We build low-voltage switchboards around a touch-safe board that encloses three slotted busbars. We need a busbar adapter for this 60 mm system: a plug-on module that feeds the three bars from three cables.

1. Volume is 20,000 a year. It is a mid-priced product: cost matters, but not at the expense of contacts and terminals.
2. Rating: 125 A, 690 V, 50 Hz, 6 kV impulse, to IEC 61439-1. Between phases keep 5.5 mm clearance and 10 mm creepage. Terminals may rise 70 K. It must survive 25 kA behind a 125 A current-limiting fuse.
3. The bars are 60 mm apart, behind a 1.6 mm face plate. Slots through plate and bars are plain, without springs, 2.7 mm wide, 14 mm long and 13 mm deep, at 4.5 mm pitch, symmetrical about the module's centre line. Confirm these sizes with the board maker before tooling.
4. In the same columns the plate has latching slots, whose cable-side edges lie 32.8 mm before and 25.4 mm beyond the middle bar's line, and polarity slots 18.6 mm beyond it.
5. The module's place is 45 mm wide, with neighbours on both sides. Allow at most 180 mm length, 90 mm in front of the board, and 400 g including cable end sleeves.
6. All cables come from one end: 16 to 50 mm² stranded, or 35 mm² flexible with end sleeve, up to 13 mm over insulation or collar, stripped 30 mm. Each terminal holds a 236 N pull for a minute (IEC 60947-1).
7. It plugs on by hand with at most 150 N, one way round only, and latches itself. It holds a 200 N pull. An ordinary screwdriver releases it with at most 30 N.
8. Plugged on and wired, a 12 mm test finger reaches nothing live. Terminals can be retightened from the front after a cover is removed with a tool.
9. It is used in a dry indoor cabinet, and plugged only when dead.

The designer's answer:

**What 45 mm leaves for three cables**

Three cables of 13 mm take 39 mm of a 45 mm place. I make the body 44.7 mm wide and give each cable a lane 14.3 mm wide, of which a 1.1 mm partition leaves 13.2 mm. Nothing larger than the brief's 13 mm will ever fit.

The terminals cannot stand abreast. A clamp frame for 50 mm² is 13 mm wide outside, and three of them with 5.5 mm of air between take 3 × 13 + 2 × 5.5 = 50 mm. On the lane pitch only 1.3 mm remains between frames, too little for a wall and the play on both sides of it. So I stagger them along the module, 34.8 and 33 mm apart. Each cable runs straight down its own lane to its own depth.

**Copper below, cables above**

Each phase needs a cross bar over its busbar, and cables of other phases must pass over two of the three. I put the copper on a lower storey, 10.5 to 13.5 mm from the back face, and an insulating floor above it at 16.2 mm. The cables lie on that floor.

Floor, troughs and terminal towers could be moulded in one with the housing, but the copper under the floor could then not be lowered in. They become a separate carrier, pressed in after the copper. Its barriers hang down between the phases and also keep the latch in place.

**Getting 125 A into a 2.7 mm slot**

A solid copper tab would need a spring in the bar, which has none. The blade itself must be the spring: a hairpin of 0.4 mm CuCr1Zr strip, 11 mm wide, reaching 10 mm out of the back. It measures 3.0 mm across its crown, so the slot squeezes it 0.15 mm a side. I estimate 28 N a side, to be tested. A slit parts it into two fingers that seat separately.

If the outer leg ended free, only one leg would carry current. I run both legs up to the link. Two blades per phase then give 2 × 2 × 10 × 0.4 = 16 mm², or 7.8 A/mm². One blade would double that.

On each side of a blade a guard rib enters the next slot. It is 11.6 mm high, 1.6 mm more than the blade, and has at least 0.2 mm play a side in its slot.

**Links that take the cable's pull**

Each link is one piece of 3 mm hard copper: a cross bar for two blades, an arm, a riser and a tongue. The tongue is 9 × 3 = 27 mm², or 4.6 A/mm². Strip of 6 mm would halve the resistance, but the three links weigh about 100 g already, and doubling them breaks the 400 g limit.

The 236 N pull acts 17.5 mm above the arm's middle line: 236 × 17.5 / 18.75 mm³ = 220 MPa, against a yield of about 250. That is close, and L1 is worse: its arm runs round a slot, its middle 12.25 mm to the side of the pull, which adds 236 × 12.25 / 78 mm³ = 37 MPa. The 257 MPa is over the yield. The tower gives some support, but how much is not worked out. The pull also tips the link about its seat: 236 × 19 / 11 = about 410 N on its two 2.9 mm screws, which I expect to pull out at about 1,400 N.

**A clamp whose force stays in the metal**

Plastic that carries clamping force creeps, and the joint loosens. So a steel frame hangs on a nut, and a screw in the nut pushes on the tongue. Turning the screw draws the frame up and squeezes the conductor against the tongue's underside. The frame opens to 9.4 × 10.8 mm and shuts to about 2 mm.

At 3.5 Nm the M6 screw gives 3.5 / (0.2 × 0.006) = 2.9 kN, and up to 4.5 kN if it runs easily. The frame is hardened C45, 1.8 mm thick. A case-hardened plate keeps the screw's tip out of the copper.

As the frame rises, a gap opens behind it where strands could go astray. An apron on the frame bars it. On L1 the apron dips into the link's own arm, so that arm has a slot and runs round it at full width.

**A latch that closes itself**

Hooks that flex are the cheap answer. To give way 2 mm at 1.5% strain, a 2 mm thick arm needs √(1.5 × 2 × 2 / 0.015) = 20 mm. The hooks reach only 6.8 mm out of the back, so the arms would run 13 mm into the room, where L1's copper lies. Four of them would also need releasing together.

I use one slide with four rigid hooks and one spring. Ramps push the slide back on entry; the spring returns it, and the noses reach 2 mm behind the face plate. Their 10 degree faces take up play and do not slip back under a pull. A screwdriver in a notch at the cable end pushes the slide's tail 2.5 mm.

The spring has 0.6 mm wire and 11 active coils, about 1.8 N/mm. Fitted at 16 mm from 21.5 mm free it gives 10 N, and about 14 N on release.

**Mouldings, dies and bought parts**

At 20,000 a year moulds pay. Housing, carrier, cover and slide are PA6-GF30 V0: stiff, flame-retardant, insulating. The moulds ask for 0.5 degree draft and for snaps that pins can reach. The ledges for the carrier lie over windows in the back, and the cover's shelves lie under windows in its front. Slides form the housing's cable entries and side ports.

Links, blades, frames and pressure plates are stamped, with bend radii of at least one thickness. The nut is sawn from flat bar and tapped. Set screws M6 × 20, link screws 2.9 × 9.5 and copper rivets are bought.

**Order of assembly**

The slide drops into the housing, hooks through their slots, and the spring goes into its nest. Each pole is built outside: two blades riveted to a link, then frame, pressure plate, nut and screw. The poles are lowered in and screwed down. The carrier snaps over them with nine barbs and closes the latch. The blades are greased. On site the cables are clamped and the cover is snapped on.

**Check against the brief**

- Size: met. 44.7 mm wide in a place of 45, 160 mm long of 180 allowed, 80.2 mm in front of the board of 90.
- Mass: met, 360 g with end sleeves, of 400 g.
- Clearance and creepage: to be tested; I estimate over 9 and 11 mm round the walls. The 6 kV impulse is to be tested too.
- Temperature rise: to be tested. At 125 A a 35 mm² cable needs heat-resistant insulation; otherwise use 50 mm².
- 25 kA behind the fuse: to be tested. Links are screwed down and cables lie between walls for it.
- Cables: 13 mm over the insulation is met by 13.2 mm entries and troughs, with only 0.2 mm to spare. The clamp is sized for 16 to 50 mm², but the 50 mm² gauge is to be tested, as the funnel's throat is only 9.2 mm wide.
- 236 N pull: to be tested, because of the 220 MPa in the link. L1's 257 MPa fails on paper, so first its arm must be made wider or thicker, or the tower be shown to carry enough of the load.
- Plugging in: to be tested. With grease, six blades need 6 × 2 × 28 × 0.26 = 87 N and the latch some 13 N more. With every loop and slot at its tight limit, blades 12 mm wide would come to about 160 N, over the target. I make them 11 mm wide, of which the slit leaves 10 mm of spring instead of 11: (160 − 13) × 10 / 11 + 13 = about 147 N. That leaves only 3 N on estimated forces, costs 9% of the contact force and raises the blades from 7.1 to 7.8 A/mm², so before release they must pass the plugging test with loops and slots at their tight limits, and the temperature and 25 kA tests. Dry blades need about 180 N, so grease is a condition.
- One way round: met, by two pegs in the polarity slots; reversed, they hold the module about 5 mm off the board.
- 200 N pull: 28 MPa in each hook, where I allow 65; the whole latch is to be tested.
- Release: to be tested. The spring takes about 14 N, and the friction of the wedged noses comes on top.
- Test finger: to be tested, with the thinnest cable too. The conductor funnels are 11.6 mm wide at the mouth, narrower than the finger, but its tip is slimmer.
- Retightening: met, by key holes under a cover that needs a screwdriver.
- Cost: not costed.

Some trade-offs remain. The contact force depends on a loop held to 0.05 mm and a slot held to 0.1 mm. A guard rib bears only an estimated 20 to 30 N from the side, so the module must not be levered on its ribs. Nothing holds the latch open: one hand keeps the screwdriver in while the other pulls. The board's slot sizes must be confirmed with its maker before any mould or die is cut.

design.py (build123d, millimetres) builds the pieces and their assembly, and ends with product, the parts list, where each made piece names the folder of its shop programs. Its other words: bodies: what moves as one, the first standing still; joins: how the copies of a body hold; joints: a tree, each at 0 in the pose drawn; after: joints that move first; stops: copies that meet at the end of a range; couples: gears, screws, belts and cables; springs: their two ends; order: each copy with the way it comes from, and how far; show: about six seconds of the product at work; stands: false if it is held, hung or bolted down; mounted: what a wall, door or bench holds; part_of: the larger machine; yearly: how many are made in a year; spec: the ratings, loads, sizes and flows of such a product; tools: tool points with their payload; harnesses: wires and cables with their ends, holds and runs, cut to length.

FILE: design.py
"""Three-pole 125 A feed module that plugs on a slotted 60 mm busbar board.

Housing, carrier, cover, slide, links and blades are drawn with z as the depth from the back face; the cables come from -y.
"""
from math import radians, sin, tan

from build123d import *

WIDTH, LENGTH, DEPTH, CORNER = 44.7, 160, 80, 2  # 0.3 under the module width, so that neighbours clear
DRAFT = 0.5
LEAN = tan(radians(DRAFT))
SIDES = (-1, 1)
PLAY = 0.2
RIB, ROOT_R = 1.2, 0.3

# Mating face for the slotted board: three bars at 60, slots at 4.5
BAR_PITCH, SLOT_PITCH = 60, 4.5
BAR_SLOT, BOARD_T = 2.7, 1.6  # the slots' width, and the face plate behind which the bars lie
ROWS = (-BAR_PITCH, 0, BAR_PITCH)
BLADE_X = 2.5 * SLOT_PITCH
BLADE_WINDOW = (4.2, 14)
GUARD_T, GUARD_L, GUARD_H = 1.3, 13.2, 11.6
STIFFENER_W, STIFFENER_H, NUB_OUT, NUB_H = 1, 10.8, 0.35, 4
GUARD_X = SLOT_PITCH + BAR_SLOT / 2 - PLAY - NUB_OUT - GUARD_T / 2  # rib, nub and stiffeners stand centred in the next slot
STIFFENER_OUT = BAR_SLOT - 2 * PLAY - NUB_OUT - GUARD_T
PEG_Y, PEG_T, PEG_L, PEG_H = 18.6, 2, 4, 5
HOOK_YS, HOOK_SLOT = (-30.4, 27.8), (2.4, 10.5)

# Housing
PLATE, RIM_WALL = 1.5, 1
BAND, SET_IN = 14, 0.5
RIM = 58  # depth of the seam with the cover, a creepage path beyond the live clamps
ROOM_X, ROOM_Y = WIDTH / 2 - RIM_WALL, LENGTH / 2 - 2
GROOVE_FIRST, GROOVE_PITCH, GROOVE_SHIFT, GROOVES, GROOVE, MARK = 9, 3, 0.4, 15, (42.4, 1.7), 0.2
PAD_X, PAD_YS, PAD_D = 20.2, (-71.3, -41.7, 42.7, 71.3), 3.2
GATE_Y, GATE_D = -26.6, 2.6
LABEL = (5.6, 9)
WINDOW_X, WINDOW_YS, WINDOW = 20.25, (-75.3, -36.3, -11.6, 5.5, 28.7, 45.8, 75.3), (2.3, 3.2)
VENT_X, VENT_Y, VENT = 7.2, 75.7, (3, 2.2)
POCKET_X, POCKET, POCKET_DEPTH = 19, (4.2, 6.6), 9
KEYED_YS, PLAIN_YS, KEYWAY_X, KEYWAY = (-49.3, -23.2, 17.1), (-63.7, 57), 16, (2.8, 4.8)
PORT_Z, PORT = 7.5, (6.2, 2.2)
DOVETAIL_MOUTH, DOVETAIL_FOOT, DOVETAIL_L, DOVETAIL_DEPTH = 6.2, 8.8, 5.6, 13.4
NOTCH_W, NOTCH_END, NOTCH_SAG, NOTCH_DEPTH, TAIL_SHOWN = 6.2, -69.8, 1, 5.8, 2.7
NOTCH_HOLE_Y, NOTCH_HOLE = -77.9, (3.4, 2)
LEDGE_Z, LEDGE_X, LEDGE_W, RAMP = 6.2, 20.1, 3, 3  # catches for the carrier
LEDGES = [(1, WINDOW_YS[k]) for k in (0, 2, 4, 5, 6)] + [(-1, WINDOW_YS[k]) for k in (0, 1, 2, 6)]  # wherever no link or clamp lies
ENTRY, ENTRY_Z = (13.2, 15.2), 25.1  # cable entries
FIX_X, FIX_Y, FIX_D, FIX_L, FIX_HEAD, PILOT_D, SEAT_T = 16.3, 3.5, 2.9, 9.5, (5.5, 2.4), 2.3, 1.4  # the screws that hold the links down

# Latch slide: its noses reach 2 behind the board's face plate, and their faces slope 10 degrees to take up the play
SLIDE_Z, SLIDE_T, SPINE_W, STROKE = PLATE, 2.4, 8, 3
SLIDE_STOP, SLIDE_END, ARM_L = -71, 36, 6
HOOK_T, HOOK_FRONT = 2, -2.4
HOOK_BACK = HOOK_SLOT[1] / 2 - STROKE
HOOK_ROOT, HOOK_KNEE = -(MARK + BOARD_T + 0.05), -(MARK + BOARD_T + 0.3)
HOOK_TIP = -(MARK + BOARD_T + 2 * PLAY + 0.35)  # a lead-in, so that the noses catch while the ramps keep slide and carrier lifted
HOOK_HEAD = [(HOOK_FRONT, HOOK_ROOT), (-3.8, HOOK_KNEE), (-4.4, HOOK_TIP), (-4.4, -2.9), (-2, -6.4), (-0.9, -6.8), (1.6, -3.2), (HOOK_BACK, -0.5)]
GUIDE_YS, GUIDE_L = (-45, -15, 15), 10
SPRING_WIRE, SPRING_D, SPRING_COILS, SPRING_FREE, SPRING_FITTED = 0.6, 4.5, 11, 21.5, 16
SPRING_Z = SLIDE_Z + SPRING_D / 2
NEST_H = SLIDE_Z + SPRING_D + PLAY

# Blade: a split loop, sized to 3.0 +-0.05 and given contact grease; a bar's slot squeezes it 0.15 a side, with 28 N
BLADE_T, BLADE_R, BLADE_W, BLADE_H, BLADE_SPREAD = 0.4, 0.4, 11, 10, 6.2
BULGE_H, NECK_H, NECK_W, SLIT_W = 2.7, 1, 1.8, 1
FOOT_END, LAP_GAP, RIVET_X, RIVET_Y, RIVET_D = 3.2, 0.02, 7.2, 3.6, 2.5  # the rivets shut the gap between the feet

# Links, and box terminals for gauge A9 of IEC 60947-1: 16 to 50 mm2, to 13 over insulation or collar, stripped 30
LANE, TERMINAL_YS = 14.3, (-37.3, -2.5, 30.5)
POLES = list(zip(ROWS, (LANE, 0, -LANE), TERMINAL_YS))  # bar's y, terminal's x and y
LINK_T, LINK_R, LINK_W, LINK_Z, CROSS_W = 3, 3, 12.5, POCKET_DEPTH + PLATE, 15
TONGUE_W, TONGUE_Z, SHOULDER, RISER_Y, LINK_ROOT_R = 9, 29.5, (10.2, 11.3), 16, 1.2
JOG_X, JOG_Y, APRON_SLOT_X, APRON_SLOT_W = -4.2, 15, 9.9, 3.2  # L1's arm goes round the slot for its clamp's apron
JOG = [(LANE - LINK_W / 2, JOG_Y + LANE - LINK_W / 2 - JOG_X), (JOG_X, JOG_Y), (JOG_X, CROSS_W / 2)]
CROSS_CHAMFER = 2.5  # on L2's cross bar, for the creepage to the apron of L3's clamp
CAGE_T, CAGE_L, CAGE_IN, CAGE_OPEN, CAGE_R, BRIDGE = 1.8, 20, 9.4, 10.8, 3, 2.6
APRON, APRON_NECK, APRON_R, APRON_Z = (8.6, 3), 3, 2.7, -7.7
NUT_W, NUT_T, NUT_R, PRESSURE_T = 10, 6, 1, 1.5
NUT_WINDOW = (NUT_W + 2 * PLAY, NUT_T + PLAY)
SCREW_D, SCREW_PITCH, SCREW_L, KEY, KEY_DEPTH = 6, 1, 20, 3, 3.5
FERRULE_AF, FERRULE_L = 7.3, 30
CABLE_OUT = 65
SCREW_TIP = TONGUE_Z + LINK_T + PRESSURE_T
CAGE_H = CAGE_OPEN + LINK_T + PRESSURE_T

# Carrier
FLOOR_Z, FLOOR_T, TUB_X, TUB_Y, THIN = 16.2, 1.3, 20, 77.4, 1.1
KERB_Z, LIP_X, WALL_Z, PORTAL_END, PORTAL_Z, POST_T = 19, 20.8, 28, -63.5, 33, 1.45
TOWER_ROOM, TOWER_SIDE, TOWER_Z, HOOD_L, HOOD_Z = (13.9, CAGE_L + 1), 0.85, 52.3, 18.5, 33.1
BORE_D, TOOL_D, CHIMNEY_Z = SCREW_D + 0.6, 4.4, 64.5
ROOF_Z = SCREW_TIP + SCREW_L + NUT_T + 1  # a screw that is opened too far leaves its nut before it meets the roof
WELL, MOUTH_W, FUNNEL_L = (9.6, 5.1), 11.6, 5  # the funnel's mouth stops a 12 mm finger
SILL_Z, LINTEL_Z, VISOR_RISE, VISOR_T = TONGUE_Z - CAGE_OPEN + PLAY, TONGUE_Z + 0.1, 3, 1.5
BARRIERS = [
    [(-19.3, -69.3), (19.3, -69.3)],
    [(-12, -29), (6.7, -29), (6.7, -17.6), (19.3, -17.6)],
    [(-19.3, 10.5), (-7.6, 10.5), (-7.6, 18), (9, 18)],
    [(-4.4, 29.5), (12, 29.5)],
]
BARB_OUT, BARB_Z, BARB_W, BARB_H = 0.9, LEDGE_Z - PLAY, 3.6, 2.6
CATCH_Z, CATCH_X, CATCH_W, STRAP_W, RAKE = RIM + 2.5, 21.25, 6, 7.4, 0.4
BRACE_Y, BRACE_T, BRACE_Z = -3, 1.4, 48

# Cover
COVER_WALL, VAULT, COVER_EDGE_R = 1.6, 14.5, 0.5
SCOOP_X, SCOOP_Z, SCOOP_R, SCOOP_L = 23, 82, 18.6, 47.5
EYE_X, EYE, EYE_WIDER, EYE_BORDER, EYE_SILL = 19.8, (3.3, 7.4), 0.6, 0.8, 67
EYES = [(s, y) for s in SIDES for y in (-68, 63.6)] + [(1, -3.9)]
LOCATOR_X, LOCATOR_YS, LOCATOR_H = 13, (-55, 15, 54), 2.5
SHELF_X, KEY_RIB = 20.5, 4.5


def level(z):
    return Plane.XY.offset(z)


def backward(z):
    """The plane at depth z that faces the board."""
    return Plane((0, 0, z), x_dir=(-1, 0, 0), z_dir=(0, 0, -1))


def pairs(x, ys):
    return [(s * x, y) for s in SIDES for y in ys]


def bent(plane, path, radii, t, width):
    """A strip whose middle line follows path on the plane, with these inside radii."""
    with BuildPart() as strip:
        with BuildLine(plane) as middle:
            FilletPolyline(*path, radius=[r + t / 2 for r in radii])
        line = middle.wire()
        with BuildSketch(Plane(line @ 0, x_dir=plane.z_dir, z_dir=line % 0)):
            Rectangle(width, t)
        sweep(path=line)
    return strip.part


def housing_room():
    with BuildPart() as room:
        with BuildSketch(backward(RIM)):
            RectangleRounded(2 * ROOM_X, 2 * ROOM_Y, CORNER - RIM_WALL)
        extrude(amount=RIM - PLATE, taper=DRAFT)
        fillet(room.edges().group_by(Axis.Z)[0], ROOT_R)
    return room.part


def housing_body():
    """Flat sides; the ends are drafted both ways from the band at the back."""
    end = LENGTH / 2
    with BuildPart() as body:
        for z0, z1, y0, y1 in ((0, BAND, end - BAND * LEAN, end), (BAND, RIM, end - SET_IN, end - SET_IN - (RIM - BAND) * LEAN)):
            with BuildPart() as tier:
                with BuildSketch(Plane.YZ):
                    Polygon((-y0, z0), (y0, z0), (y1, z1), (-y1, z1), align=None)
                extrude(amount=WIDTH / 2, both=True)
                fillet(tier.edges().group_by(Axis.Z)[1], CORNER)
    return body.part


def recess_plans():
    """The outlines of the side pockets and of the two dovetails."""
    with BuildSketch() as pockets:
        with Locations(pairs(POCKET_X, KEYED_YS + PLAIN_YS)):
            Rectangle(*POCKET)
        with Locations(pairs(KEYWAY_X, KEYED_YS)):
            Rectangle(*KEYWAY)
    with BuildSketch() as dovetails:
        with Locations(pairs(BLADE_X, [-LENGTH / 2 - PLAY])):
            foot = DOVETAIL_L + PLAY
            Polygon((-DOVETAIL_MOUTH / 2, 0), (DOVETAIL_MOUTH / 2, 0), (DOVETAIL_FOOT / 2, foot), (-DOVETAIL_FOOT / 2, foot), align=None)
        fillet(dovetails.vertices().group_by(Axis.Y)[-1], 0.5)
    return (pockets.sketch, POCKET_DEPTH), (dovetails.sketch, DOVETAIL_DEPTH)


def notch_plan(end, width=NOTCH_W):
    """The round-ended notch in which a screwdriver reaches the slide."""
    with BuildSketch() as plan:
        with BuildLine():
            arc = ThreePointArc((width / 2, end - NOTCH_SAG), (0, end), (-width / 2, end - NOTCH_SAG))
            Polyline(arc @ 1, (-width / 2, -LENGTH / 2 - PLAY), (width / 2, -LENGTH / 2 - PLAY), arc @ 0)
        make_face()
    return plan.sketch


def back_openings():
    """Every pocket and window that is open to the back and reaches into the room."""
    with BuildPart() as openings:
        for plan, depth in (*recess_plans(), (notch_plan(NOTCH_END), NOTCH_DEPTH)):
            extrude(plan, depth, taper=DRAFT)
        with BuildSketch():
            with Locations(pairs(WINDOW_X, WINDOW_YS)):
                Rectangle(*WINDOW)
        extrude(amount=LEDGE_Z, taper=DRAFT)
        with BuildSketch(level(NOTCH_DEPTH)):
            with Locations((0, NOTCH_HOLE_Y)):
                Rectangle(*NOTCH_HOLE)
        extrude(amount=DOVETAIL_DEPTH - NOTCH_DEPTH, taper=DRAFT)
    return openings.part


def side_ports():
    with BuildPart() as ports:
        with BuildSketch(Plane.YZ.offset(POCKET_X + POCKET[0] / 2 - PLAY)):
            with Locations([(y, PORT_Z) for y in KEYED_YS + PLAIN_YS]):
                SlotOverall(*PORT)
        extrude(amount=2 * PLATE)
        mirror(about=Plane.YZ)
    return ports.part


def cable_entries(reach=2 * PLATE):
    with BuildPart() as entries:
        with BuildSketch(Plane.XZ.offset(TUB_Y)):
            with Locations([(x, ENTRY_Z) for _, x, _ in POLES]):
                SlotOverall(ENTRY[1], ENTRY[0], rotation=90)
        extrude(amount=reach)
    return entries.part


def guard_rib():
    """One guard rib; its three stiffeners face the blade at +x."""
    with BuildPart() as rib:
        with BuildSketch(backward(0)):
            Rectangle(GUARD_T, GUARD_L)
        extrude(amount=GUARD_H, taper=DRAFT)
        chamfer(rib.edges().group_by(Axis.Z)[0], 0.35)
        for y in (-1, 0, 1):
            with BuildSketch(backward(0)):
                with Locations((-STIFFENER_OUT, y * (GUARD_L - STIFFENER_W) / 2)):
                    Rectangle(GUARD_T, STIFFENER_W)
            extrude(amount=STIFFENER_H, taper=DRAFT)
        with BuildSketch(Plane.XZ):
            Polygon((GUARD_T / 2 - 0.1, -STIFFENER_H), (2 * GUARD_T, -STIFFENER_H), (2 * GUARD_T, 2.5 - STIFFENER_H), align=None)
        extrude(amount=GUARD_L, both=True, mode=Mode.SUBTRACT)
    return rib.part


def make_housing():
    with BuildPart() as housing:
        add(housing_body())
        chamfer(housing.edges().group_by(Axis.Z)[0], 0.3)
        add(housing_room(), mode=Mode.SUBTRACT)
        # walls round the pockets, the dovetails and the notch
        for plan, depth in recess_plans():
            with BuildSketch(level(PLATE)):
                add(plan)
                offset(amount=RIB, kind=Kind.INTERSECTION)
                Rectangle(2 * ROOM_X + 1, 2 * ROOM_Y + 1, mode=Mode.INTERSECT)
            extrude(amount=depth, taper=DRAFT)
        with BuildSketch(level(PLATE)):
            with Locations((0, SLIDE_STOP)):
                Rectangle(NOTCH_W + 2 * RIB, ROOM_Y + SLIDE_STOP + 1, align=(Align.CENTER, Align.MAX))
        extrude(amount=NOTCH_DEPTH, taper=DRAFT)
        with BuildSketch(level(NOTCH_DEPTH)):
            add(notch_plan(NOTCH_END, NOTCH_W - PLAY))
            add(notch_plan(NOTCH_END - TAIL_SHOWN, NOTCH_W - PLAY), mode=Mode.SUBTRACT)
        extrude(amount=PLATE, mode=Mode.SUBTRACT)
        # seats and screw bosses for the links
        bosses = pairs(FIX_X, [row + FIX_Y for row in ROWS])
        with BuildSketch(level(PLATE)):
            with Locations(pairs(FIX_X, ROWS)):
                Rectangle(SEAT_T, CROSS_W + 1)
        extrude(amount=LINK_Z - PLATE, taper=DRAFT)
        with Locations([(x, y, PLATE) for x, y in bosses]):
            Cone(FIX_D + (LINK_Z - PLATE) * LEAN, FIX_D, LINK_Z - PLATE, align=(Align.CENTER, Align.CENTER, Align.MIN))
        with Locations([(x, y, LINK_Z) for x, y in bosses]):
            Hole(PILOT_D / 2, LINK_Z - PLATE)
        # guides of the slide and nest of its spring
        with BuildSketch(level(PLATE)):
            with Locations(pairs((SPINE_W + RIB) / 2 + PLAY, GUIDE_YS)):
                Rectangle(RIB, GUIDE_L)
        extrude(amount=SLIDE_T)
        with BuildSketch(level(PLATE)):
            with Locations((0, SLIDE_END - 1)):
                Rectangle(SPRING_D + 2 * (PLAY + RIB), SPRING_FITTED + 1 + RIB, align=(Align.CENTER, Align.MIN))
                Rectangle(SPRING_D + 2 * PLAY, SPRING_FITTED + 1, align=(Align.CENTER, Align.MIN), mode=Mode.SUBTRACT)
        extrude(amount=NEST_H - PLATE, taper=DRAFT)
        # ledges under which the carrier snaps
        for s, y in LEDGES:
            with BuildSketch(Plane.XZ.offset(-y)):
                Polygon((s * ROOM_X, LEDGE_Z), (s * ROOM_X, LEDGE_Z + RAMP + 1), (s * LEDGE_X, LEDGE_Z + 1), (s * LEDGE_X, LEDGE_Z), align=None)
            extrude(amount=LEDGE_W / 2, both=True)
        # grooves, label field, gate dimple and ejector pads of the back
        with BuildSketch():
            with Locations([(0, GROOVE_SHIFT + s * (GROOVE_FIRST + k * GROOVE_PITCH)) for s in SIDES for k in range(GROOVES)]):
                SlotOverall(*GROOVE)
            with Locations(pairs(BLADE_X, [PEG_Y])):
                Rectangle(PEG_T + 1, PEG_L + 1, mode=Mode.SUBTRACT)
            with Locations(pairs(PAD_X, PAD_YS)):
                Circle(PAD_D / 2, mode=Mode.SUBTRACT)
            RectangleRounded(*LABEL, 1)
        extrude(amount=MARK, mode=Mode.SUBTRACT)
        with Locations((0, GATE_Y)):
            Cylinder(GATE_D / 2, 4 * MARK, mode=Mode.SUBTRACT)
        with BuildSketch():
            with Locations(pairs(PAD_X, PAD_YS)):
                Circle(PAD_D / 2)
        extrude(amount=-MARK)
        # openings
        add([back_openings(), side_ports(), cable_entries()], mode=Mode.SUBTRACT)
        with BuildSketch():
            for size, spots in ((BLADE_WINDOW, pairs(BLADE_X, ROWS)), (HOOK_SLOT, pairs(BLADE_X, HOOK_YS)), (VENT, pairs(VENT_X, [VENT_Y]))):
                with Locations(spots):
                    Rectangle(*size)
        extrude(amount=PLATE, mode=Mode.SUBTRACT)
        # guard ribs, their ramped outer nubs, and the polarity pegs
        with Locations([Location((x + s * GUARD_X, y), 90 + 90 * s) for x, y in pairs(BLADE_X, ROWS) for s in SIDES]):
            add(guard_rib())
        for side, rows in ((-1, ROWS), (1, [0])):
            face = BLADE_X + side * (GUARD_X + GUARD_T / 2)
            for y in rows:
                with BuildSketch(Plane.XZ.offset(-y)):
                    Polygon(*[(face + side * x, z) for x, z in ((-0.1, 0), (NUB_OUT, 0), (NUB_OUT, 1.2 - NUB_H), (-0.1, -NUB_H))], align=None)
                    mirror(about=Plane.YZ)
                extrude(amount=STIFFENER_W / 2, both=True)
        for x, y in pairs(BLADE_X, [PEG_Y]):
            with BuildSketch() as foot:
                with Locations((x, y)):
                    RectangleRounded(PEG_T, PEG_L, 0.4)
            with BuildSketch(level(-PEG_H)):
                with Locations((x, y)):
                    RectangleRounded(PEG_T - 0.6, PEG_L / 2, 0.4)
            loft(ruled=True)
    return housing.part


def make_slide():
    """Four hooks on one spine; a screwdriver in the notch pushes its tail against the spring."""
    with BuildPart() as slide:
        with BuildSketch(level(SLIDE_Z)):
            for width, y0, y1 in ((NOTCH_W - 3 * PLAY, SLIDE_STOP - TAIL_SHOWN, SLIDE_STOP), (SPINE_W, SLIDE_STOP, HOOK_YS[1]), (SPRING_D, HOOK_YS[1], SLIDE_END)):
                with Locations((0, (y0 + y1) / 2)):
                    Rectangle(width, y1 - y0)
            with Locations([(0, y + HOOK_FRONT + ARM_L / 2) for y in HOOK_YS]):
                Rectangle(2 * BLADE_X + HOOK_T, ARM_L)
            add(notch_plan(NOTCH_END - TAIL_SHOWN + PLAY), mode=Mode.SUBTRACT)
        extrude(amount=SLIDE_T)
        # seat of the spring
        with Locations((0, SLIDE_END, SLIDE_Z + SLIDE_T)):
            Box(SPRING_D, PLATE, SPRING_D - SLIDE_T, align=(Align.CENTER, Align.MAX, Align.MIN))
        # hooks: a side profile, thinned toward its tip
        with BuildPart(mode=Mode.PRIVATE) as hook:
            with BuildSketch(Plane.YZ):
                Polygon((HOOK_FRONT + 0.05, SLIDE_Z), *HOOK_HEAD, (HOOK_BACK, SLIDE_Z), align=None)
            extrude(amount=HOOK_T, both=True)
            with BuildSketch(backward(SLIDE_Z)):
                Rectangle(HOOK_T, HOOK_SLOT[1])
            extrude(amount=GUARD_H, taper=DRAFT, mode=Mode.INTERSECT)
        with Locations(pairs(BLADE_X, HOOK_YS)):
            add(hook.part)
    return slide.part


def blade_path():
    """Middle line of the blade's strip in x and z: the inner foot, round the nose, to the outer foot."""
    nose, spread = BLADE_R + BLADE_T / 2, radians(BLADE_SPREAD)
    apex = BLADE_H - BLADE_T / 2 - nose + nose / sin(spread)
    bulge, neck, end = (apex - BULGE_H) * tan(spread), (NECK_W - BLADE_T) / 2, FOOT_END - BLADE_X
    inner, outer = LINK_Z - 1.5 * BLADE_T - LAP_GAP, LINK_Z - 0.5 * BLADE_T
    return [(end, inner), (-neck, inner), (-neck, -NECK_H), (-bulge, -BULGE_H), (0, -apex), (bulge, -BULGE_H), (neck, -NECK_H), (neck, outer), (end, outer)]


def make_blade():
    """The outer leg runs on to the link like the inner one, and carries half the current"""
    with BuildPart() as blade:
        add(bent(Plane.XZ, blade_path(), [BLADE_R] * 7, BLADE_T, CROSS_W))
        # loop and stem are narrower than the feet; a slit parts the strip into two fingers, from the inner neck to the outer end
        with BuildSketch(Plane.XY.offset(-BLADE_H)):
            with Locations([(0, s * BLADE_W) for s in SIDES]):
                Rectangle(2 * (NECK_W + BLADE_R), BLADE_W)
        extrude(amount=BLADE_H + LINK_Z, mode=Mode.SUBTRACT)
        with BuildSketch(Plane.YZ):
            with Locations((0, -BLADE_H)):
                SlotOverall(2 * BLADE_H, SLIT_W, rotation=90)
        extrude(amount=NECK_W, both=True, mode=Mode.SUBTRACT)
        with BuildSketch(Plane.XZ):
            with Locations((0, LINK_Z)):
                Rectangle(NECK_W, LINK_Z + NECK_H, align=(Align.MIN, Align.MAX))
                Rectangle(BLADE_X, BLADE_T + LAP_GAP / 2, align=Align.MAX)
        extrude(amount=SLIT_W / 2, both=True, mode=Mode.SUBTRACT)
        with Locations([(RIVET_X - BLADE_X, s * RIVET_Y, LINK_Z) for s in SIDES]):
            Hole(RIVET_D / 2 + 0.05)
    return blade.part


def link_path(pole):
    """Middle line of a link in y and z: cross bar, riser, tongue."""
    row, _, y = POLES[pole]
    riser, low, high = y - row + RISER_Y, LINK_Z + LINK_T / 2, TONGUE_Z + LINK_T / 2
    return [(-CROSS_W / 2 if riser > 0 else CROSS_W / 2, low), (riser, low), (riser, high), (y - row - CAGE_L / 2, high)]


def link_holes():
    return [(x, y, RIVET_D + 0.1) for x, y in pairs(RIVET_X, (-RIVET_Y, RIVET_Y))] + [(x, y, FIX_D + PLAY) for x, y in pairs(FIX_X, [FIX_Y])]


def make_link(pole):
    """Cross bar for two blades, arm, riser and tongue"""
    row, lane, y = POLES[pole]
    with BuildPart() as link:
        add(bent(Plane.YZ.offset(lane), link_path(pole), [LINK_R] * 2, LINK_T, LINK_W))
        with BuildSketch(level(LINK_Z)):
            Rectangle(2 * LANE + LINK_W, CROSS_W)
            if pole == 0:
                Polygon(*JOG, (JOG[0][0], CROSS_W / 2), align=None)
        extrude(amount=LINK_T)
        roots = link.edges().filter_by(Axis.Z).group_by(Axis.Z)[0]
        fillet([e for e in roots if abs(e.center().X) < LANE and abs(abs(e.center().Y) - CROSS_W / 2) < 0.01], LINK_ROOT_R)
        if pole == 0:
            with BuildSketch(level(LINK_Z)):
                with Locations((APRON_SLOT_X + LINK_W / 2, (CROSS_W + APRON_SLOT_W) / 2)):
                    SlotCenterToCenter(LINK_W, APRON_SLOT_W)
            extrude(amount=LINK_T, mode=Mode.SUBTRACT)
        if pole == 1:
            chamfer([e for e in link.edges().filter_by(Axis.Z) if abs(e.center().X) > LANE and e.center().Y > 0], CROSS_CHAMFER)
        # the tongue is narrowed to pass through the clamp frame
        with BuildSketch(Plane((lane, y - row, TONGUE_Z))):
            Polygon((TONGUE_W / 2, -CAGE_L), (LINK_W / 2, -CAGE_L), (LINK_W / 2, SHOULDER[1]), (TONGUE_W / 2, SHOULDER[0]), align=None)
            mirror(about=Plane.YZ)
        extrude(amount=LINK_T, mode=Mode.SUBTRACT)
        for hole_x, hole_y, d in link_holes():
            with Locations((hole_x, hole_y, LINK_Z + LINK_T / 2)):
                Cylinder(d / 2, LINK_T, mode=Mode.SUBTRACT)
    return link.part


def make_link_1():
    return make_link(0)


def make_link_2():
    return make_link(1)


def make_link_3():
    return make_link(2)


def cage_path():
    """Middle line of the clamp frame in x and z: leg, floor, leg."""
    x, floor, top = (CAGE_IN + CAGE_T) / 2, -CAGE_T / 2, CAGE_H + NUT_T + BRIDGE
    return [(-x, top), (-x, floor), (x, floor), (x, top)]


def apron_path():
    """Middle line of the apron's neck in y and z, from the frame's floor toward the back."""
    y = -CAGE_L / 2 - APRON_R - CAGE_T / 2
    return [(0, -CAGE_T / 2), (y, -CAGE_T / 2), (y, APRON_Z)]


def make_clamp_frame():
    """A stirrup that hangs on the nut by two windows and draws the conductor against the tongue"""
    with BuildPart() as cage:
        add(bent(Plane.XZ, cage_path(), [CAGE_R] * 2, CAGE_T, CAGE_L))
        with BuildSketch(Plane.YZ):
            with Locations((0, CAGE_H + NUT_T - NUT_WINDOW[1] / 2)):
                RectangleRounded(*NUT_WINDOW, NUT_R)
        extrude(amount=CAGE_IN, both=True, mode=Mode.SUBTRACT)
        # the apron shuts the way behind the frame as it closes
        add(bent(Plane.YZ, apron_path(), [APRON_R], CAGE_T, APRON_NECK))
        with Locations((0, *apron_path()[-1])):
            Box(APRON[0], CAGE_T, APRON[1], align=(Align.CENTER, Align.CENTER, Align.MIN))
    return cage.part


def make_clamp_nut():
    """A bar through both windows of the frame, tapped M6 over one diameter"""
    with BuildPart() as nut:
        with BuildSketch(Plane.YZ):
            with Locations((0, NUT_T / 2)):
                RectangleRounded(NUT_W, NUT_T, NUT_R)
        extrude(amount=CAGE_IN / 2 + CAGE_T, both=True)
        Hole(SCREW_D / 2)
    return nut.part


def make_pressure_plate():
    """Keeps the screw's tip out of the copper"""
    with BuildPart() as plate:
        with BuildSketch():
            RectangleRounded(TONGUE_W, CAGE_L, 1)
        extrude(amount=PRESSURE_T)
    return plate.part


def tub(inset, z0, z1, reach=TUB_Y):
    """The carrier's outline, or a line inside it, opening toward the front."""
    with BuildPart() as body:
        with BuildSketch(Plane.XZ):
            x0, x1 = (TUB_X - inset + (z - FLOOR_Z) * LEAN for z in (z0, z1))
            Polygon((-x0, z0), (x0, z0), (x1, z1), (-x1, z1), align=None)
        extrude(amount=reach, both=True)
    return body.part


def span(x, half, side):
    """From and to in x of a chamber in this lane; an outer one reaches to side."""
    return -side if x < 0 else x - half, side if x > 0 else x + half


def towers(wall):
    """The three terminal chambers, or with wall their outsides; the outer two are closed at the side by the housing."""
    with BuildPart() as body:
        for _, x, y in POLES:
            x0, x1 = span(x, TOWER_ROOM[0] / 2 + min(wall, TOWER_SIDE), LIP_X if wall else WIDTH / 2)
            for length, top in ((TOWER_ROOM[1] / 2, TOWER_Z), (HOOD_L, HOOD_Z)):
                with BuildSketch(level(FLOOR_Z)):
                    with Locations((x0, y - TOWER_ROOM[1] / 2 - wall)):
                        Rectangle(x1 - x0, TOWER_ROOM[1] / 2 + length + 2 * wall, align=Align.MIN)
                extrude(amount=top + wall - FLOOR_Z, taper=DRAFT)
            # the screw's bore with its lead-in, and the smaller hole for the key
            for d, z0, z1, taper in ((BORE_D + 2, TOWER_Z, TOWER_Z + 1.5, 45), (BORE_D, TOWER_Z, ROOF_Z + wall, DRAFT), (TOOL_D, ROOF_Z, CHIMNEY_Z, DRAFT)):
                with Locations((x, y, z0)):
                    Cone(d / 2 + wall, d / 2 + wall - (z1 - z0) * tan(radians(taper)), z1 - z0, align=(Align.CENTER, Align.CENTER, Align.MIN))
    return body.part


def funnel(x):
    """Two cheeks, a ramp and a visor that lead a conductor into the clamp frame whose front is at y = 0."""
    x0, x1 = span(x, (LANE + THIN) / 2, LIP_X)
    throat, mouth, top = PLAY - WELL[1], -WELL[1] - FUNNEL_L, LINTEL_Z + VISOR_RISE + VISOR_T
    cheek = [(MOUTH_W / 2, mouth), (CAGE_IN / 2 - 0.1, throat)]
    with BuildPart() as body:
        with BuildSketch(level(FLOOR_Z)):
            Polygon((x0, 0), (x0, mouth), *[(x - u, y) for u, y in cheek], *[(x + u, y) for u, y in cheek[::-1]], (x1, mouth), (x1, 0), align=None)
        extrude(amount=top - FLOOR_Z, taper=DRAFT)
        with BuildSketch(Plane.YZ.offset(x)):
            Polygon((throat + 0.5, top), (0, top - VISOR_RISE), (0, top), align=None)
        extrude(amount=LANE, both=True, mode=Mode.SUBTRACT)
        with BuildSketch(Plane.YZ.offset(x)):
            Polygon((mouth, FLOOR_Z), (throat, FLOOR_Z), (throat, SILL_Z), (throat - 1, SILL_Z), (mouth, FLOOR_Z + FLOOR_T), align=None)
        extrude(amount=MOUTH_W / 2 + PLAY, both=True)
    return body.part


def wells():
    """The room under each visor, in which the frame's apron moves."""
    with BuildPart(mode=Mode.PRIVATE) as well:
        with BuildSketch(level(FLOOR_Z)):
            Rectangle(*WELL, align=(Align.CENTER, Align.MAX))
        extrude(amount=TOWER_Z - FLOOR_Z, taper=DRAFT)
        with BuildSketch(Plane.YZ):
            Polygon((0, FLOOR_Z), (0, LINTEL_Z), (-1, LINTEL_Z), (-WELL[1], LINTEL_Z + VISOR_RISE), (-WELL[1], FLOOR_Z), align=None)
        extrude(amount=WELL[0], both=True, mode=Mode.INTERSECT)
    return [Pos(x, y - CAGE_L / 2) * well.part for _, x, y in POLES]


def portal():
    """The three ways by which the cables pass under the straps and the brace at the cable end."""
    with BuildPart() as ways:
        with BuildSketch(Plane.XZ.offset(-PORTAL_END)):
            for width, z in ((2 * (TUB_X - RIB), FLOOR_Z + FLOOR_T), (WIDTH, KERB_Z)):
                with Locations((0, PORTAL_Z)):
                    Rectangle(width, PORTAL_Z - z, align=(Align.CENTER, Align.MAX))
            with Locations(pairs(LANE / 2, [PORTAL_Z])):
                Rectangle(THIN, 2 * PORTAL_Z, mode=Mode.SUBTRACT)
        extrude(amount=LENGTH / 2 + PORTAL_END, taper=-DRAFT)
    return ways.part


def barb_reliefs():
    """The room before each barb that holds the carrier, from its catch face to the front."""
    with BuildPart() as body:
        with BuildSketch(level(BARB_Z)):
            with Locations([(s * (TUB_X + RAMP), y) for s, y in LEDGES]):
                Rectangle(2 * RAMP, BARB_W + 1)
        extrude(amount=DEPTH - BARB_Z, taper=-DRAFT)
    return body.part


def make_carrier():
    """Insulating floor over the links, with cable troughs and terminal towers"""
    outer = [(1, TERMINAL_YS[0]), (-1, TERMINAL_YS[2])]
    with BuildPart() as carrier:
        # side walls, only a kerb beside a cable, with a strap for each catch of the cover
        for s, terminal in outer:
            with BuildSketch(Plane.YZ):
                for start, top in ((-TUB_Y, KERB_Z), (terminal, WALL_Z)):
                    with Locations((start, FLOOR_Z)):
                        Rectangle(TUB_Y - start, top - FLOOR_Z, align=Align.MIN)
                with Locations([(y, FLOOR_Z) for side, y in EYES if side == s]):
                    Trapezoid(STRAP_W, CATCH_Z + RAMP - FLOOR_Z, 90 - DRAFT, align=(Align.CENTER, Align.MIN))
            extrude(amount=s * WIDTH / 2)
        add(tub(RIB, FLOOR_Z + FLOOR_T, DEPTH), mode=Mode.SUBTRACT)
        # partitions between the cables
        with BuildSketch(level(FLOOR_Z)):
            for x, end in ((LANE / 2, TERMINAL_YS[1]), (-LANE / 2, TERMINAL_YS[2])):
                with Locations((x, PORTAL_END - 1)):
                    Rectangle(THIN, end - CAGE_L / 2 - PORTAL_END, align=(Align.CENTER, Align.MIN))
        extrude(amount=WALL_Z - FLOOR_Z, taper=DRAFT)
        # a brace for each strap, so that only its end springs; at the cable end two posts carry the brace
        with BuildSketch(level(FLOOR_Z)):
            with Locations([(s * WIDTH / 4, y + BRACE_Y) for s, y in EYES]):
                Rectangle(WIDTH / 2, BRACE_T)
            with Locations(pairs(LANE / 2, [PORTAL_END])):
                Rectangle(POST_T, LENGTH / 2 + PORTAL_END, align=(Align.CENTER, Align.MAX))
        extrude(amount=BRACE_Z - FLOOR_Z, taper=DRAFT)
        add(tub(0, FLOOR_Z, DEPTH), mode=Mode.INTERSECT)
        with BuildSketch(Plane.YZ):
            with Locations((0, FLOOR_Z)):
                Trapezoid(2 * TUB_Y, DEPTH, 90 - DRAFT, align=(Align.CENTER, Align.MIN))
        extrude(amount=WIDTH, both=True, mode=Mode.INTERSECT)
        add(portal(), mode=Mode.SUBTRACT)
        # lips that close the outer troughs against the housing
        with BuildSketch(level(FLOOR_Z)):
            for s, terminal in outer:
                with Locations((s * TUB_X, PORTAL_END)):
                    Rectangle(2 * (LIP_X - TUB_X), terminal - PORTAL_END, align=(Align.CENTER, Align.MIN))
        extrude(amount=KERB_Z - FLOOR_Z)
        add([towers(THIN), *[Pos(0, y - CAGE_L / 2) * funnel(x) for _, x, y in POLES]])
        add([towers(0), *wells()], mode=Mode.SUBTRACT)
        # barriers between the phases, which also keep the slide and its spring down; pads on the links
        with BuildSketch(backward(FLOOR_Z)):
            for (x0, y0), (x1, y1) in [run for line in BARRIERS for run in zip(line, line[1:])]:
                with Locations((-(x0 + x1) / 2, (y0 + y1) / 2)):
                    Rectangle(x1 - x0 + RIB, y1 - y0 + RIB)
        extrude(amount=FLOOR_Z - SLIDE_Z - SLIDE_T - PLAY, taper=DRAFT)
        with BuildSketch(backward(FLOOR_Z)):
            with Locations((0, SLIDE_END + SPRING_FITTED / 2)):
                Rectangle(RIB, SPRING_FITTED - 2)
        extrude(amount=FLOOR_Z - NEST_H, taper=DRAFT)
        with BuildSketch(backward(FLOOR_Z)):
            with Locations(pairs(BLADE_X, ROWS)):
                Rectangle(RIB, LINK_W)
        extrude(amount=FLOOR_Z - LINK_Z - LINK_T)
        # barbs that hang from the floor and catch 0.7 under the housing's ledges
        with BuildPart(mode=Mode.PRIVATE) as barb:
            with BuildSketch(backward(FLOOR_Z)):
                with Locations((RIB - TUB_X, 0)):
                    Rectangle(RIB + BARB_OUT, BARB_W, align=(Align.MAX, Align.CENTER))
            extrude(amount=FLOOR_Z - BARB_Z + BARB_H, taper=DRAFT)
            with BuildSketch(Plane.XZ):
                Polygon((TUB_X - PLAY, BARB_Z - BARB_H), (TUB_X + BARB_OUT, BARB_Z - BARB_H), (TUB_X + BARB_OUT, BARB_Z - 0.6), align=None)
            extrude(amount=BARB_W, both=True, mode=Mode.SUBTRACT)
        with Locations([Location((0, y), 90 - 90 * s) for s, y in LEDGES]):
            add(barb.part)
        add(barb_reliefs(), mode=Mode.SUBTRACT)
        # barbs that catch 0.75 on the cover's shelves: the middle one is levered back, the raked ones beside it
        # let go at a pull, and the cover then tilts off the two square ones opposite
        catch = CATCH_Z + PLAY
        for s, y in EYES:
            rake = RAKE if s > 0 and (s, y) != EYES[-1] else 0
            ramp = [(s * CATCH_X, catch + RAKE + 0.3), (s * TUB_X, CATCH_Z + RAMP)]
            with BuildSketch(Plane.XZ.offset(-y)):
                Polygon((s * TUB_X, catch - rake), (s * CATCH_X, catch + rake), *ramp, align=None)
            extrude(amount=CATCH_W / 2, both=True)
            with BuildSketch(Plane.XZ.offset(-y)):
                Polygon(*ramp, (s * CATCH_X, CATCH_Z + RAMP), align=None)
            extrude(amount=STRAP_W / 2, both=True, mode=Mode.SUBTRACT)
    return carrier.part


def vault(inset):
    """The cover's outer body, or the body that lies inset inside it."""
    spring = DEPTH - VAULT
    half = WIDTH / 2 - inset
    with BuildPart() as body:
        with BuildSketch(Plane.XZ):
            with BuildLine():
                arch = EllipticalCenterArc((0, spring), half - (spring - RIM) * LEAN, VAULT - inset, start_angle=0, arc_size=180)
                Polyline(arch @ 1, (-half, RIM), (half, RIM), arch @ 0)
            make_face()
        extrude(amount=LENGTH / 2, both=True)
        with BuildSketch(level(RIM)):
            RectangleRounded(2 * half + PLAY, LENGTH - 2 * inset, CORNER + PLAY - inset)
        extrude(amount=DEPTH - RIM, taper=DRAFT, mode=Mode.INTERSECT)
        with BuildPart(mode=Mode.PRIVATE) as scoop:
            with BuildSketch(Plane.YZ):
                Ellipse(SCOOP_L + inset, SCOOP_R + inset)
                split(bisect_by=Plane.XZ, keep=Keep.BOTTOM)
            revolve(axis=Axis.Y)
        with Locations([(x, y, SCOOP_Z) for x, y in pairs(SCOOP_X, (-LENGTH / 2, LENGTH / 2))]):
            add(scoop.part, mode=Mode.SUBTRACT)
    return body.part


def eyes():
    """The five windows of the cover; each ends in the shelf that a barb of the carrier catches."""
    with BuildPart() as body:
        with BuildSketch(level(CATCH_Z)):
            with Locations([(s * EYE_X, y) for s, y in EYES]):
                Rectangle(EYE[0] - PLAY, EYE[1] - PLAY)
            with Locations((EYE_X - EYE_WIDER, EYES[-1][1])):
                Rectangle(EYE[0] - PLAY, EYE[1] - PLAY)
        extrude(amount=DEPTH - CATCH_Z, taper=-DRAFT)
    return body.part


def make_cover():
    with BuildPart() as cover:
        add(outside := vault(0))
        fillet([e for e in cover.edges() if e.geom_type != GeomType.LINE and e.bounding_box().min.Z > RIM + 1], COVER_EDGE_R)
        add(vault(COVER_WALL), mode=Mode.SUBTRACT)
        # ribs that stand into the housing
        with BuildPart(mode=Mode.PRIVATE) as ribs:
            with BuildSketch(level(RIM)):
                with Locations(pairs(ROOM_X - 0.6, LOCATOR_YS)):
                    Rectangle(1, RIB)
                with Locations(pairs(LOCATOR_X, (1 - ROOM_Y, ROOM_Y - 1))):
                    Rectangle(RIB, 1.6)
            extrude(amount=-LOCATOR_H)
            with BuildSketch(level(RIM)):
                with Locations(pairs(ROOM_X - 0.1, LOCATOR_YS)):
                    Rectangle(2, RIB)
                with Locations(pairs(LOCATOR_X, (PLAY - ROOM_Y, ROOM_Y - PLAY))):
                    Rectangle(RIB, 3.2)
                # a key that meets the middle strap if the cover is turned end for end
                with Locations((-WIDTH / 2, -EYES[-1][1])):
                    Rectangle(KEY_RIB, RIB, align=(Align.MIN, Align.CENTER))
            extrude(amount=DEPTH - RIM, taper=-DRAFT)
            add(vault(COVER_WALL / 2) + Pos(0, 0, RIM - LOCATOR_H / 2) * Box(WIDTH, LENGTH, LOCATOR_H), mode=Mode.INTERSECT)
        add(ribs.part)
        # a shelf under each window
        with BuildSketch(level(RIM)):
            with Locations([(s * (SHELF_X + 0.5), y) for s, y in EYES]):
                Rectangle(1, CATCH_W)
        extrude(amount=CATCH_Z - RIM)
        add(eyes(), mode=Mode.SUBTRACT)
        # a shallow border round each window
        with BuildPart(mode=Mode.SUBTRACT):
            with BuildSketch(level(EYE_SILL - VAULT / 3)):
                with Locations([(s * (EYE_X - EYE_BORDER / 2 - PLAY), y) for s, y in EYES]):
                    Rectangle(EYE[0] + EYE_BORDER, EYE[1] + 2 * EYE_BORDER)
            extrude(amount=2 * VAULT)
            add(Pos(0, 0, -2 * MARK) * outside, mode=Mode.SUBTRACT)
        with Locations((WIDTH / 2, EYES[-1][1], EYE_SILL)):
            Box(EYE[0], EYE[1] - PLAY, VAULT, align=(Align.CENTER, Align.CENTER, Align.MIN), mode=Mode.SUBTRACT)
    return cover.part


def make_spring():
    with BuildPart() as spring:
        with BuildSketch():
            Circle(SPRING_D / 2)
            Circle(SPRING_D / 2 - SPRING_WIRE, mode=Mode.SUBTRACT)
        extrude(amount=SPRING_FITTED)
    return spring.part


def make_screw():
    with BuildPart() as screw:
        Cylinder(SCREW_D / 2, SCREW_L, align=(Align.CENTER, Align.CENTER, Align.MAX))
        chamfer(screw.edges().sort_by(Axis.Z)[0], 0.6)
        with BuildSketch():
            RegularPolygon(KEY / 2, 6, major_radius=False)
        extrude(amount=-KEY_DEPTH, mode=Mode.SUBTRACT)
    return screw.part


def make_link_screw():
    r, (head_d, head_h) = FIX_D / 2, FIX_HEAD
    with BuildPart() as screw:
        with BuildSketch(Plane.XZ):
            Polygon((0, -FIX_L), (0.3, -FIX_L), (r, 2.3 - FIX_L), (r, 0), (head_d / 2, 0), (head_d / 2, head_h - 1), (1.8, head_h), (0, head_h), align=None)
        revolve(axis=Axis.Z)
        with BuildSketch(level(head_h)):
            for turn in (0, 90):
                Rectangle(FIX_D, 0.7, rotation=turn)
        extrude(amount=-1.4, mode=Mode.SUBTRACT)
    return screw.part


def make_rivet():
    grip, head_r, head_h = LINK_T + 2 * BLADE_T, 2.2, 1.5
    with BuildPart() as rivet:
        with BuildSketch(Plane.XZ):
            with BuildLine():
                top = RadiusArc((0, head_h), (head_r, 0), 2.4)
                bottom = RadiusArc((head_r, -grip), (0, -grip - head_h), 2.4)
                Polyline(top @ 1, (RIVET_D / 2, 0), (RIVET_D / 2, -grip), bottom @ 0)
                Line(bottom @ 1, top @ 0)
            make_face()
        revolve(axis=Axis.Z)
    return rivet.part


def make_ferrule():
    """The crimped sleeve and the strands in it as one solid"""
    with BuildPart() as ferrule:
        with BuildSketch(Plane.XZ):
            RegularPolygon(FERRULE_AF / 2, 6, major_radius=False)
        extrude(amount=FERRULE_L)
    return ferrule.part

POSE = Location((0, 0, DEPTH), (0, 180, 0))
FERRULE_Z, FERRULE_Y = TONGUE_Z - FERRULE_AF / 2, CAGE_L / 2 + 1

if __name__ == "__main__":
    blade, rivet, frame, nut = make_blade(), make_rivet(), make_clamp_frame(), make_clamp_nut()
    plate, screw, link_screw, ferrule = make_pressure_plate(), make_screw(), make_link_screw(), make_ferrule()
    assembly = Compound(children=[
        POSE * make_housing(),  # Housing-1
        POSE * make_carrier(),  # Carrier-1
        POSE * make_cover(),  # Cover-1
        POSE * make_slide(),  # Latch slide-1
        POSE * Location((0, SLIDE_END, SPRING_Z), (-90, 0, 0)) * make_spring(),  # Latch spring-1
        POSE * Pos(0, ROWS[0]) * make_link_1(),  # Link L1-1
        POSE * Pos(0, ROWS[1]) * make_link_2(),  # Link L2-1
        POSE * Pos(0, ROWS[2]) * make_link_3(),  # Link L3-1
        *[POSE * Location((s * BLADE_X, row), 90 - 90 * s) * blade for row in ROWS for s in SIDES],  # Blade
        *[POSE * Pos(x, y, LINK_Z + LINK_T) * rivet for row in ROWS for x, y in pairs(RIVET_X, (row - RIVET_Y, row + RIVET_Y))],  # Rivet
        *[POSE * Pos(s * FIX_X, row + FIX_Y, LINK_Z + LINK_T) * link_screw for row in ROWS for s in SIDES],  # Link screw
        *[POSE * Pos(x, y, TONGUE_Z - FERRULE_AF) * frame for _, x, y in POLES],  # Clamp frame
        *[POSE * Pos(x, y, TONGUE_Z - FERRULE_AF + CAGE_H) * nut for _, x, y in POLES],  # Clamp nut
        *[POSE * Pos(x, y, TONGUE_Z + LINK_T) * plate for _, x, y in POLES],  # Pressure plate
        *[POSE * Pos(x, y, SCREW_TIP + SCREW_L) * screw for _, x, y in POLES],  # Clamp screw
        *[POSE * Pos(x, y + FERRULE_Y, FERRULE_Z) * ferrule for _, x, y in POLES],  # Ferrule
    ])


def at(x, y, z):
    return [-x, y, DEPTH - z]


PLASTIC, GREY = "PA6-GF30 V0", "#cdd2cf plastic"
PHASES = (1, 2, 3)
OPENING = CAGE_OPEN - FERRULE_AF
BACK, FRONT, CABLE_END = [0, 0, 1], [0, 0, -1], [0, -1, 0]

product = {
    "name": "Three-pole 125 A feed module for a slotted 60 mm busbar board",
    "yearly": 20000,
    "pieces": {
        "Housing": {"folder": "housing", "material": PLASTIC, "finish": GREY},
        "Carrier": {"folder": "carrier", "material": PLASTIC, "finish": GREY},
        "Cover": {"folder": "cover", "material": PLASTIC, "finish": GREY},
        "Latch slide": {"folder": "slide", "material": PLASTIC, "finish": "#24282e plastic"},
        "Latch spring": {"folder": "spring", "material": "stainless spring steel 301", "finish": "stainless steel"},
        **{f"Link L{n}": {"folder": f"link_{n}", "material": "copper ETP", "finish": "tin"} for n in PHASES},  # hard-rolled strip, R290
        "Blade": {"folder": "blade", "material": "copper CuCr1Zr", "finish": "#c4a24e tarnished silver"},  # spring-hard strip, R540
        "Clamp frame": {"folder": "clamp_frame", "material": "steel C45", "finish": "zinc steel"},
        "Clamp nut": {"folder": "clamp_nut", "material": "steel C45", "finish": "zinc steel"},
        "Pressure plate": {"folder": "pressure_plate", "material": "steel DC01", "finish": "zinc steel"},
        "Clamp screw": {"bought": "ISO4026 M6x20", "finish": "zinc steel"},
        "Link screw": {"bought": "TAPPING 2.9x9.5", "finish": "zinc steel"},
        "Rivet": {"bought": "RIVET 2.5x3.8", "material": "copper", "finish": "copper"},
        "Ferrule": {"bought": "wire-end ferrule 35 mm2 x 30, crimped", "material": "copper", "finish": "tin", "grams": 11},
    },
    "bodies": {
        "frame": [],
        "latch": ["Latch slide-1"],
        **{f"screw {n}": [f"Clamp screw-{n}"] for n in PHASES},
        **{f"clamp {n}": [f"Clamp frame-{n}", f"Clamp nut-{n}"] for n in PHASES},
    },
    "joins": [["Carrier-1", "Housing-1", "snap"], ["Cover-1", "Carrier-1", "snap"]],  # the cover comes off again with a screwdriver
    "joints": [
        {"name": "latch", "type": "slide", "on": "frame", "moves": "latch", "at": at(0, 0, SLIDE_Z + SLIDE_T / 2), "axis": [0, 1, 0], "range": [0, STROKE]},
        # an empty clamp shuts to a gap of 1.9; here clamp and screw stop at the conductor that is fitted
        *[{"name": f"screw {n}", "type": "hinge", "on": "frame", "moves": f"screw {n}", "at": at(x, y, SCREW_TIP), "axis": FRONT, "range": [0, 360 * OPENING / SCREW_PITCH]} for n, (_, x, y) in zip(PHASES, POLES)],
        *[{"name": f"clamp {n}", "type": "slide", "on": "frame", "moves": f"clamp {n}", "at": at(x, y, SCREW_TIP), "axis": BACK, "range": [0, OPENING]} for n, (_, x, y) in zip(PHASES, POLES)],
    ],
    "couples": [{"follows": f"clamp {n}", "drive": f"screw {n}", "ratio": SCREW_PITCH / 360, "between": [f"Clamp nut-{n}", f"Clamp screw-{n}"]} for n in PHASES],
    "stops": [
        *[{"joint": "latch", "at": end, "between": ["Latch slide-1", "Housing-1"]} for end in (0, STROKE)],
        *[{"joint": f"clamp {n}", "at": 0, "between": [f"Clamp frame-{n}", f"Ferrule-{n}"]} for n in PHASES],
        # turned on past this stop, a screw rises out of its nut and runs free, captive in its bore
        *[{"joint": f"clamp {n}", "at": OPENING, "between": [f"Clamp nut-{n}", f"Pressure plate-{n}"]} for n in PHASES],
    ],
    "springs": [{"copy": "Latch spring-1", "from": ["latch", at(0, SLIDE_END, SPRING_Z)], "to": ["frame", at(0, SLIDE_END + SPRING_FITTED, SPRING_Z)]}],
    "harnesses": [{
        # heat-resistant site wiring, which the clamp holds by its ferrule
        "name": f"Feed L{n}", "after": f"Ferrule-{n}",
        "ends": {
            "clamp": {"on": f"Link L{n}-1", "drawn": f"Ferrule-{n}", "by": "ferrule", "at": at(x, y + FERRULE_Y - FERRULE_L, FERRULE_Z), "out": CABLE_END},
            "supply": {"by": "open", "at": at(0.85 * x, -LENGTH / 2 - CABLE_OUT, FERRULE_Z), "out": [0, 1, 0]},
        },
        "runs": [["clamp", LENGTH / 2 + CABLE_OUT + y + FERRULE_Y - FERRULE_L + 0.2, "supply"]],
        "wires": [[f"L{n}", "clamp.1", "supply.1", "35 mm2 silicone black", 125]],
    } for n, (_, x, y) in zip(PHASES, POLES)],
    "order": [
        {"put": ["Housing-1"]},
        {"put": ["Latch slide-1"], "from": FRONT, "travel": 70},
        {"put": ["Latch spring-1"], "from": FRONT, "travel": 60},
        *[step for n in PHASES for step in (
            {"group": f"pole {n}", "steps": [
                {"put": [f"Link L{n}-1"]},
                {"put": [f"Blade-{2 * n - 1}", f"Blade-{2 * n}"], "from": BACK, "travel": 20},
                {"put": [f"Rivet-{4 * n - k}" for k in range(4)], "from": BACK, "travel": 25},
                {"put": [f"Clamp frame-{n}"], "from": CABLE_END, "travel": 55},
                {"put": [f"Pressure plate-{n}"], "from": FRONT, "travel": 20},
                {"put": [f"Clamp nut-{n}"], "from": [1, 0, 0], "travel": 45},
                {"put": [f"Clamp screw-{n}"], "from": FRONT, "travel": 25},
            ]},
            {"put": [f"@pole {n}"], "from": FRONT, "travel": 70},
            {"put": [f"Link screw-{2 * n - 1}", f"Link screw-{2 * n}"], "from": FRONT, "travel": 60},
        )],
        {"put": ["Carrier-1"], "from": FRONT, "travel": 60},
        {"put": [f"Ferrule-{n}" for n in PHASES], "from": CABLE_END, "travel": 130},  # on site, with the clamps screwed open and then tightened
        {"put": ["Cover-1"], "from": FRONT, "travel": 20},
    ],
    "show": [
        {"move": {"latch": STROKE}, "seconds": 1},
        {"move": {"latch": 0}, "seconds": 0.5},
        {"move": {f"screw {n}": 360 * OPENING / SCREW_PITCH for n in PHASES}, "seconds": 1.5},
        {"move": {f"screw {n}": 0 for n in PHASES}, "seconds": 1.5},
        {"move": {"latch": STROKE}, "seconds": 1},
        {"move": {"latch": 0}, "seconds": 0.5},
    ],
    "spec": {
        "size": [WIDTH, LENGTH, DEPTH + GUARD_H], "grams": 360,
        "volts": 690, "amps": 125, "hz": 50, "ka": 25, "bil_kv": 6, "watts_lost": 7, "ip": 20,  # 25 kA only behind a 125 A fuse, IP20 only when plugged in
        "mates": [
            ["Housing-1", "slotted busbar board, bars at 60, slots at 4.5"], ["Latch slide-1", "latch slots of the slotted busbar board"],
            *[[f"Blade-{k}", "slot of a channel busbar"] for k in range(1, 7)],
            *[[f"Clamp frame-{n}", "conductor to IEC 60947-1 A9"] for n in PHASES],
        ],
        "swap": {"pull": FRONT, "grip": "Housing-1", "release": "latch", "live": False, "tools": True},
        "loads": [
            *[{"on": "Latch slide-1", "newtons": 200 / 4, "way": BACK, "at": at(x, y + HOOK_FRONT - 1, HOOK_KNEE)} for x, y in pairs(BLADE_X, HOOK_YS)],
            *[{"on": f"Link L{n}-1", "newtons": 236, "way": CABLE_END, "at": at(x, y, TONGUE_Z)} for n, (_, x, y) in zip(PHASES, POLES)],
            *[{"on": f"Blade-{k}", "newtons": 25, "way": FRONT} for k in (1, 2)],
            {"joint": "screw 1", "newton_metres": 3.5},
        ],
    },
    "stands": False,
    "mounted": ["Housing-1"],  # the board guides its ribs, but holds the module by hooks and blades
    "part_of": "slotted 60 mm busbar board",
}
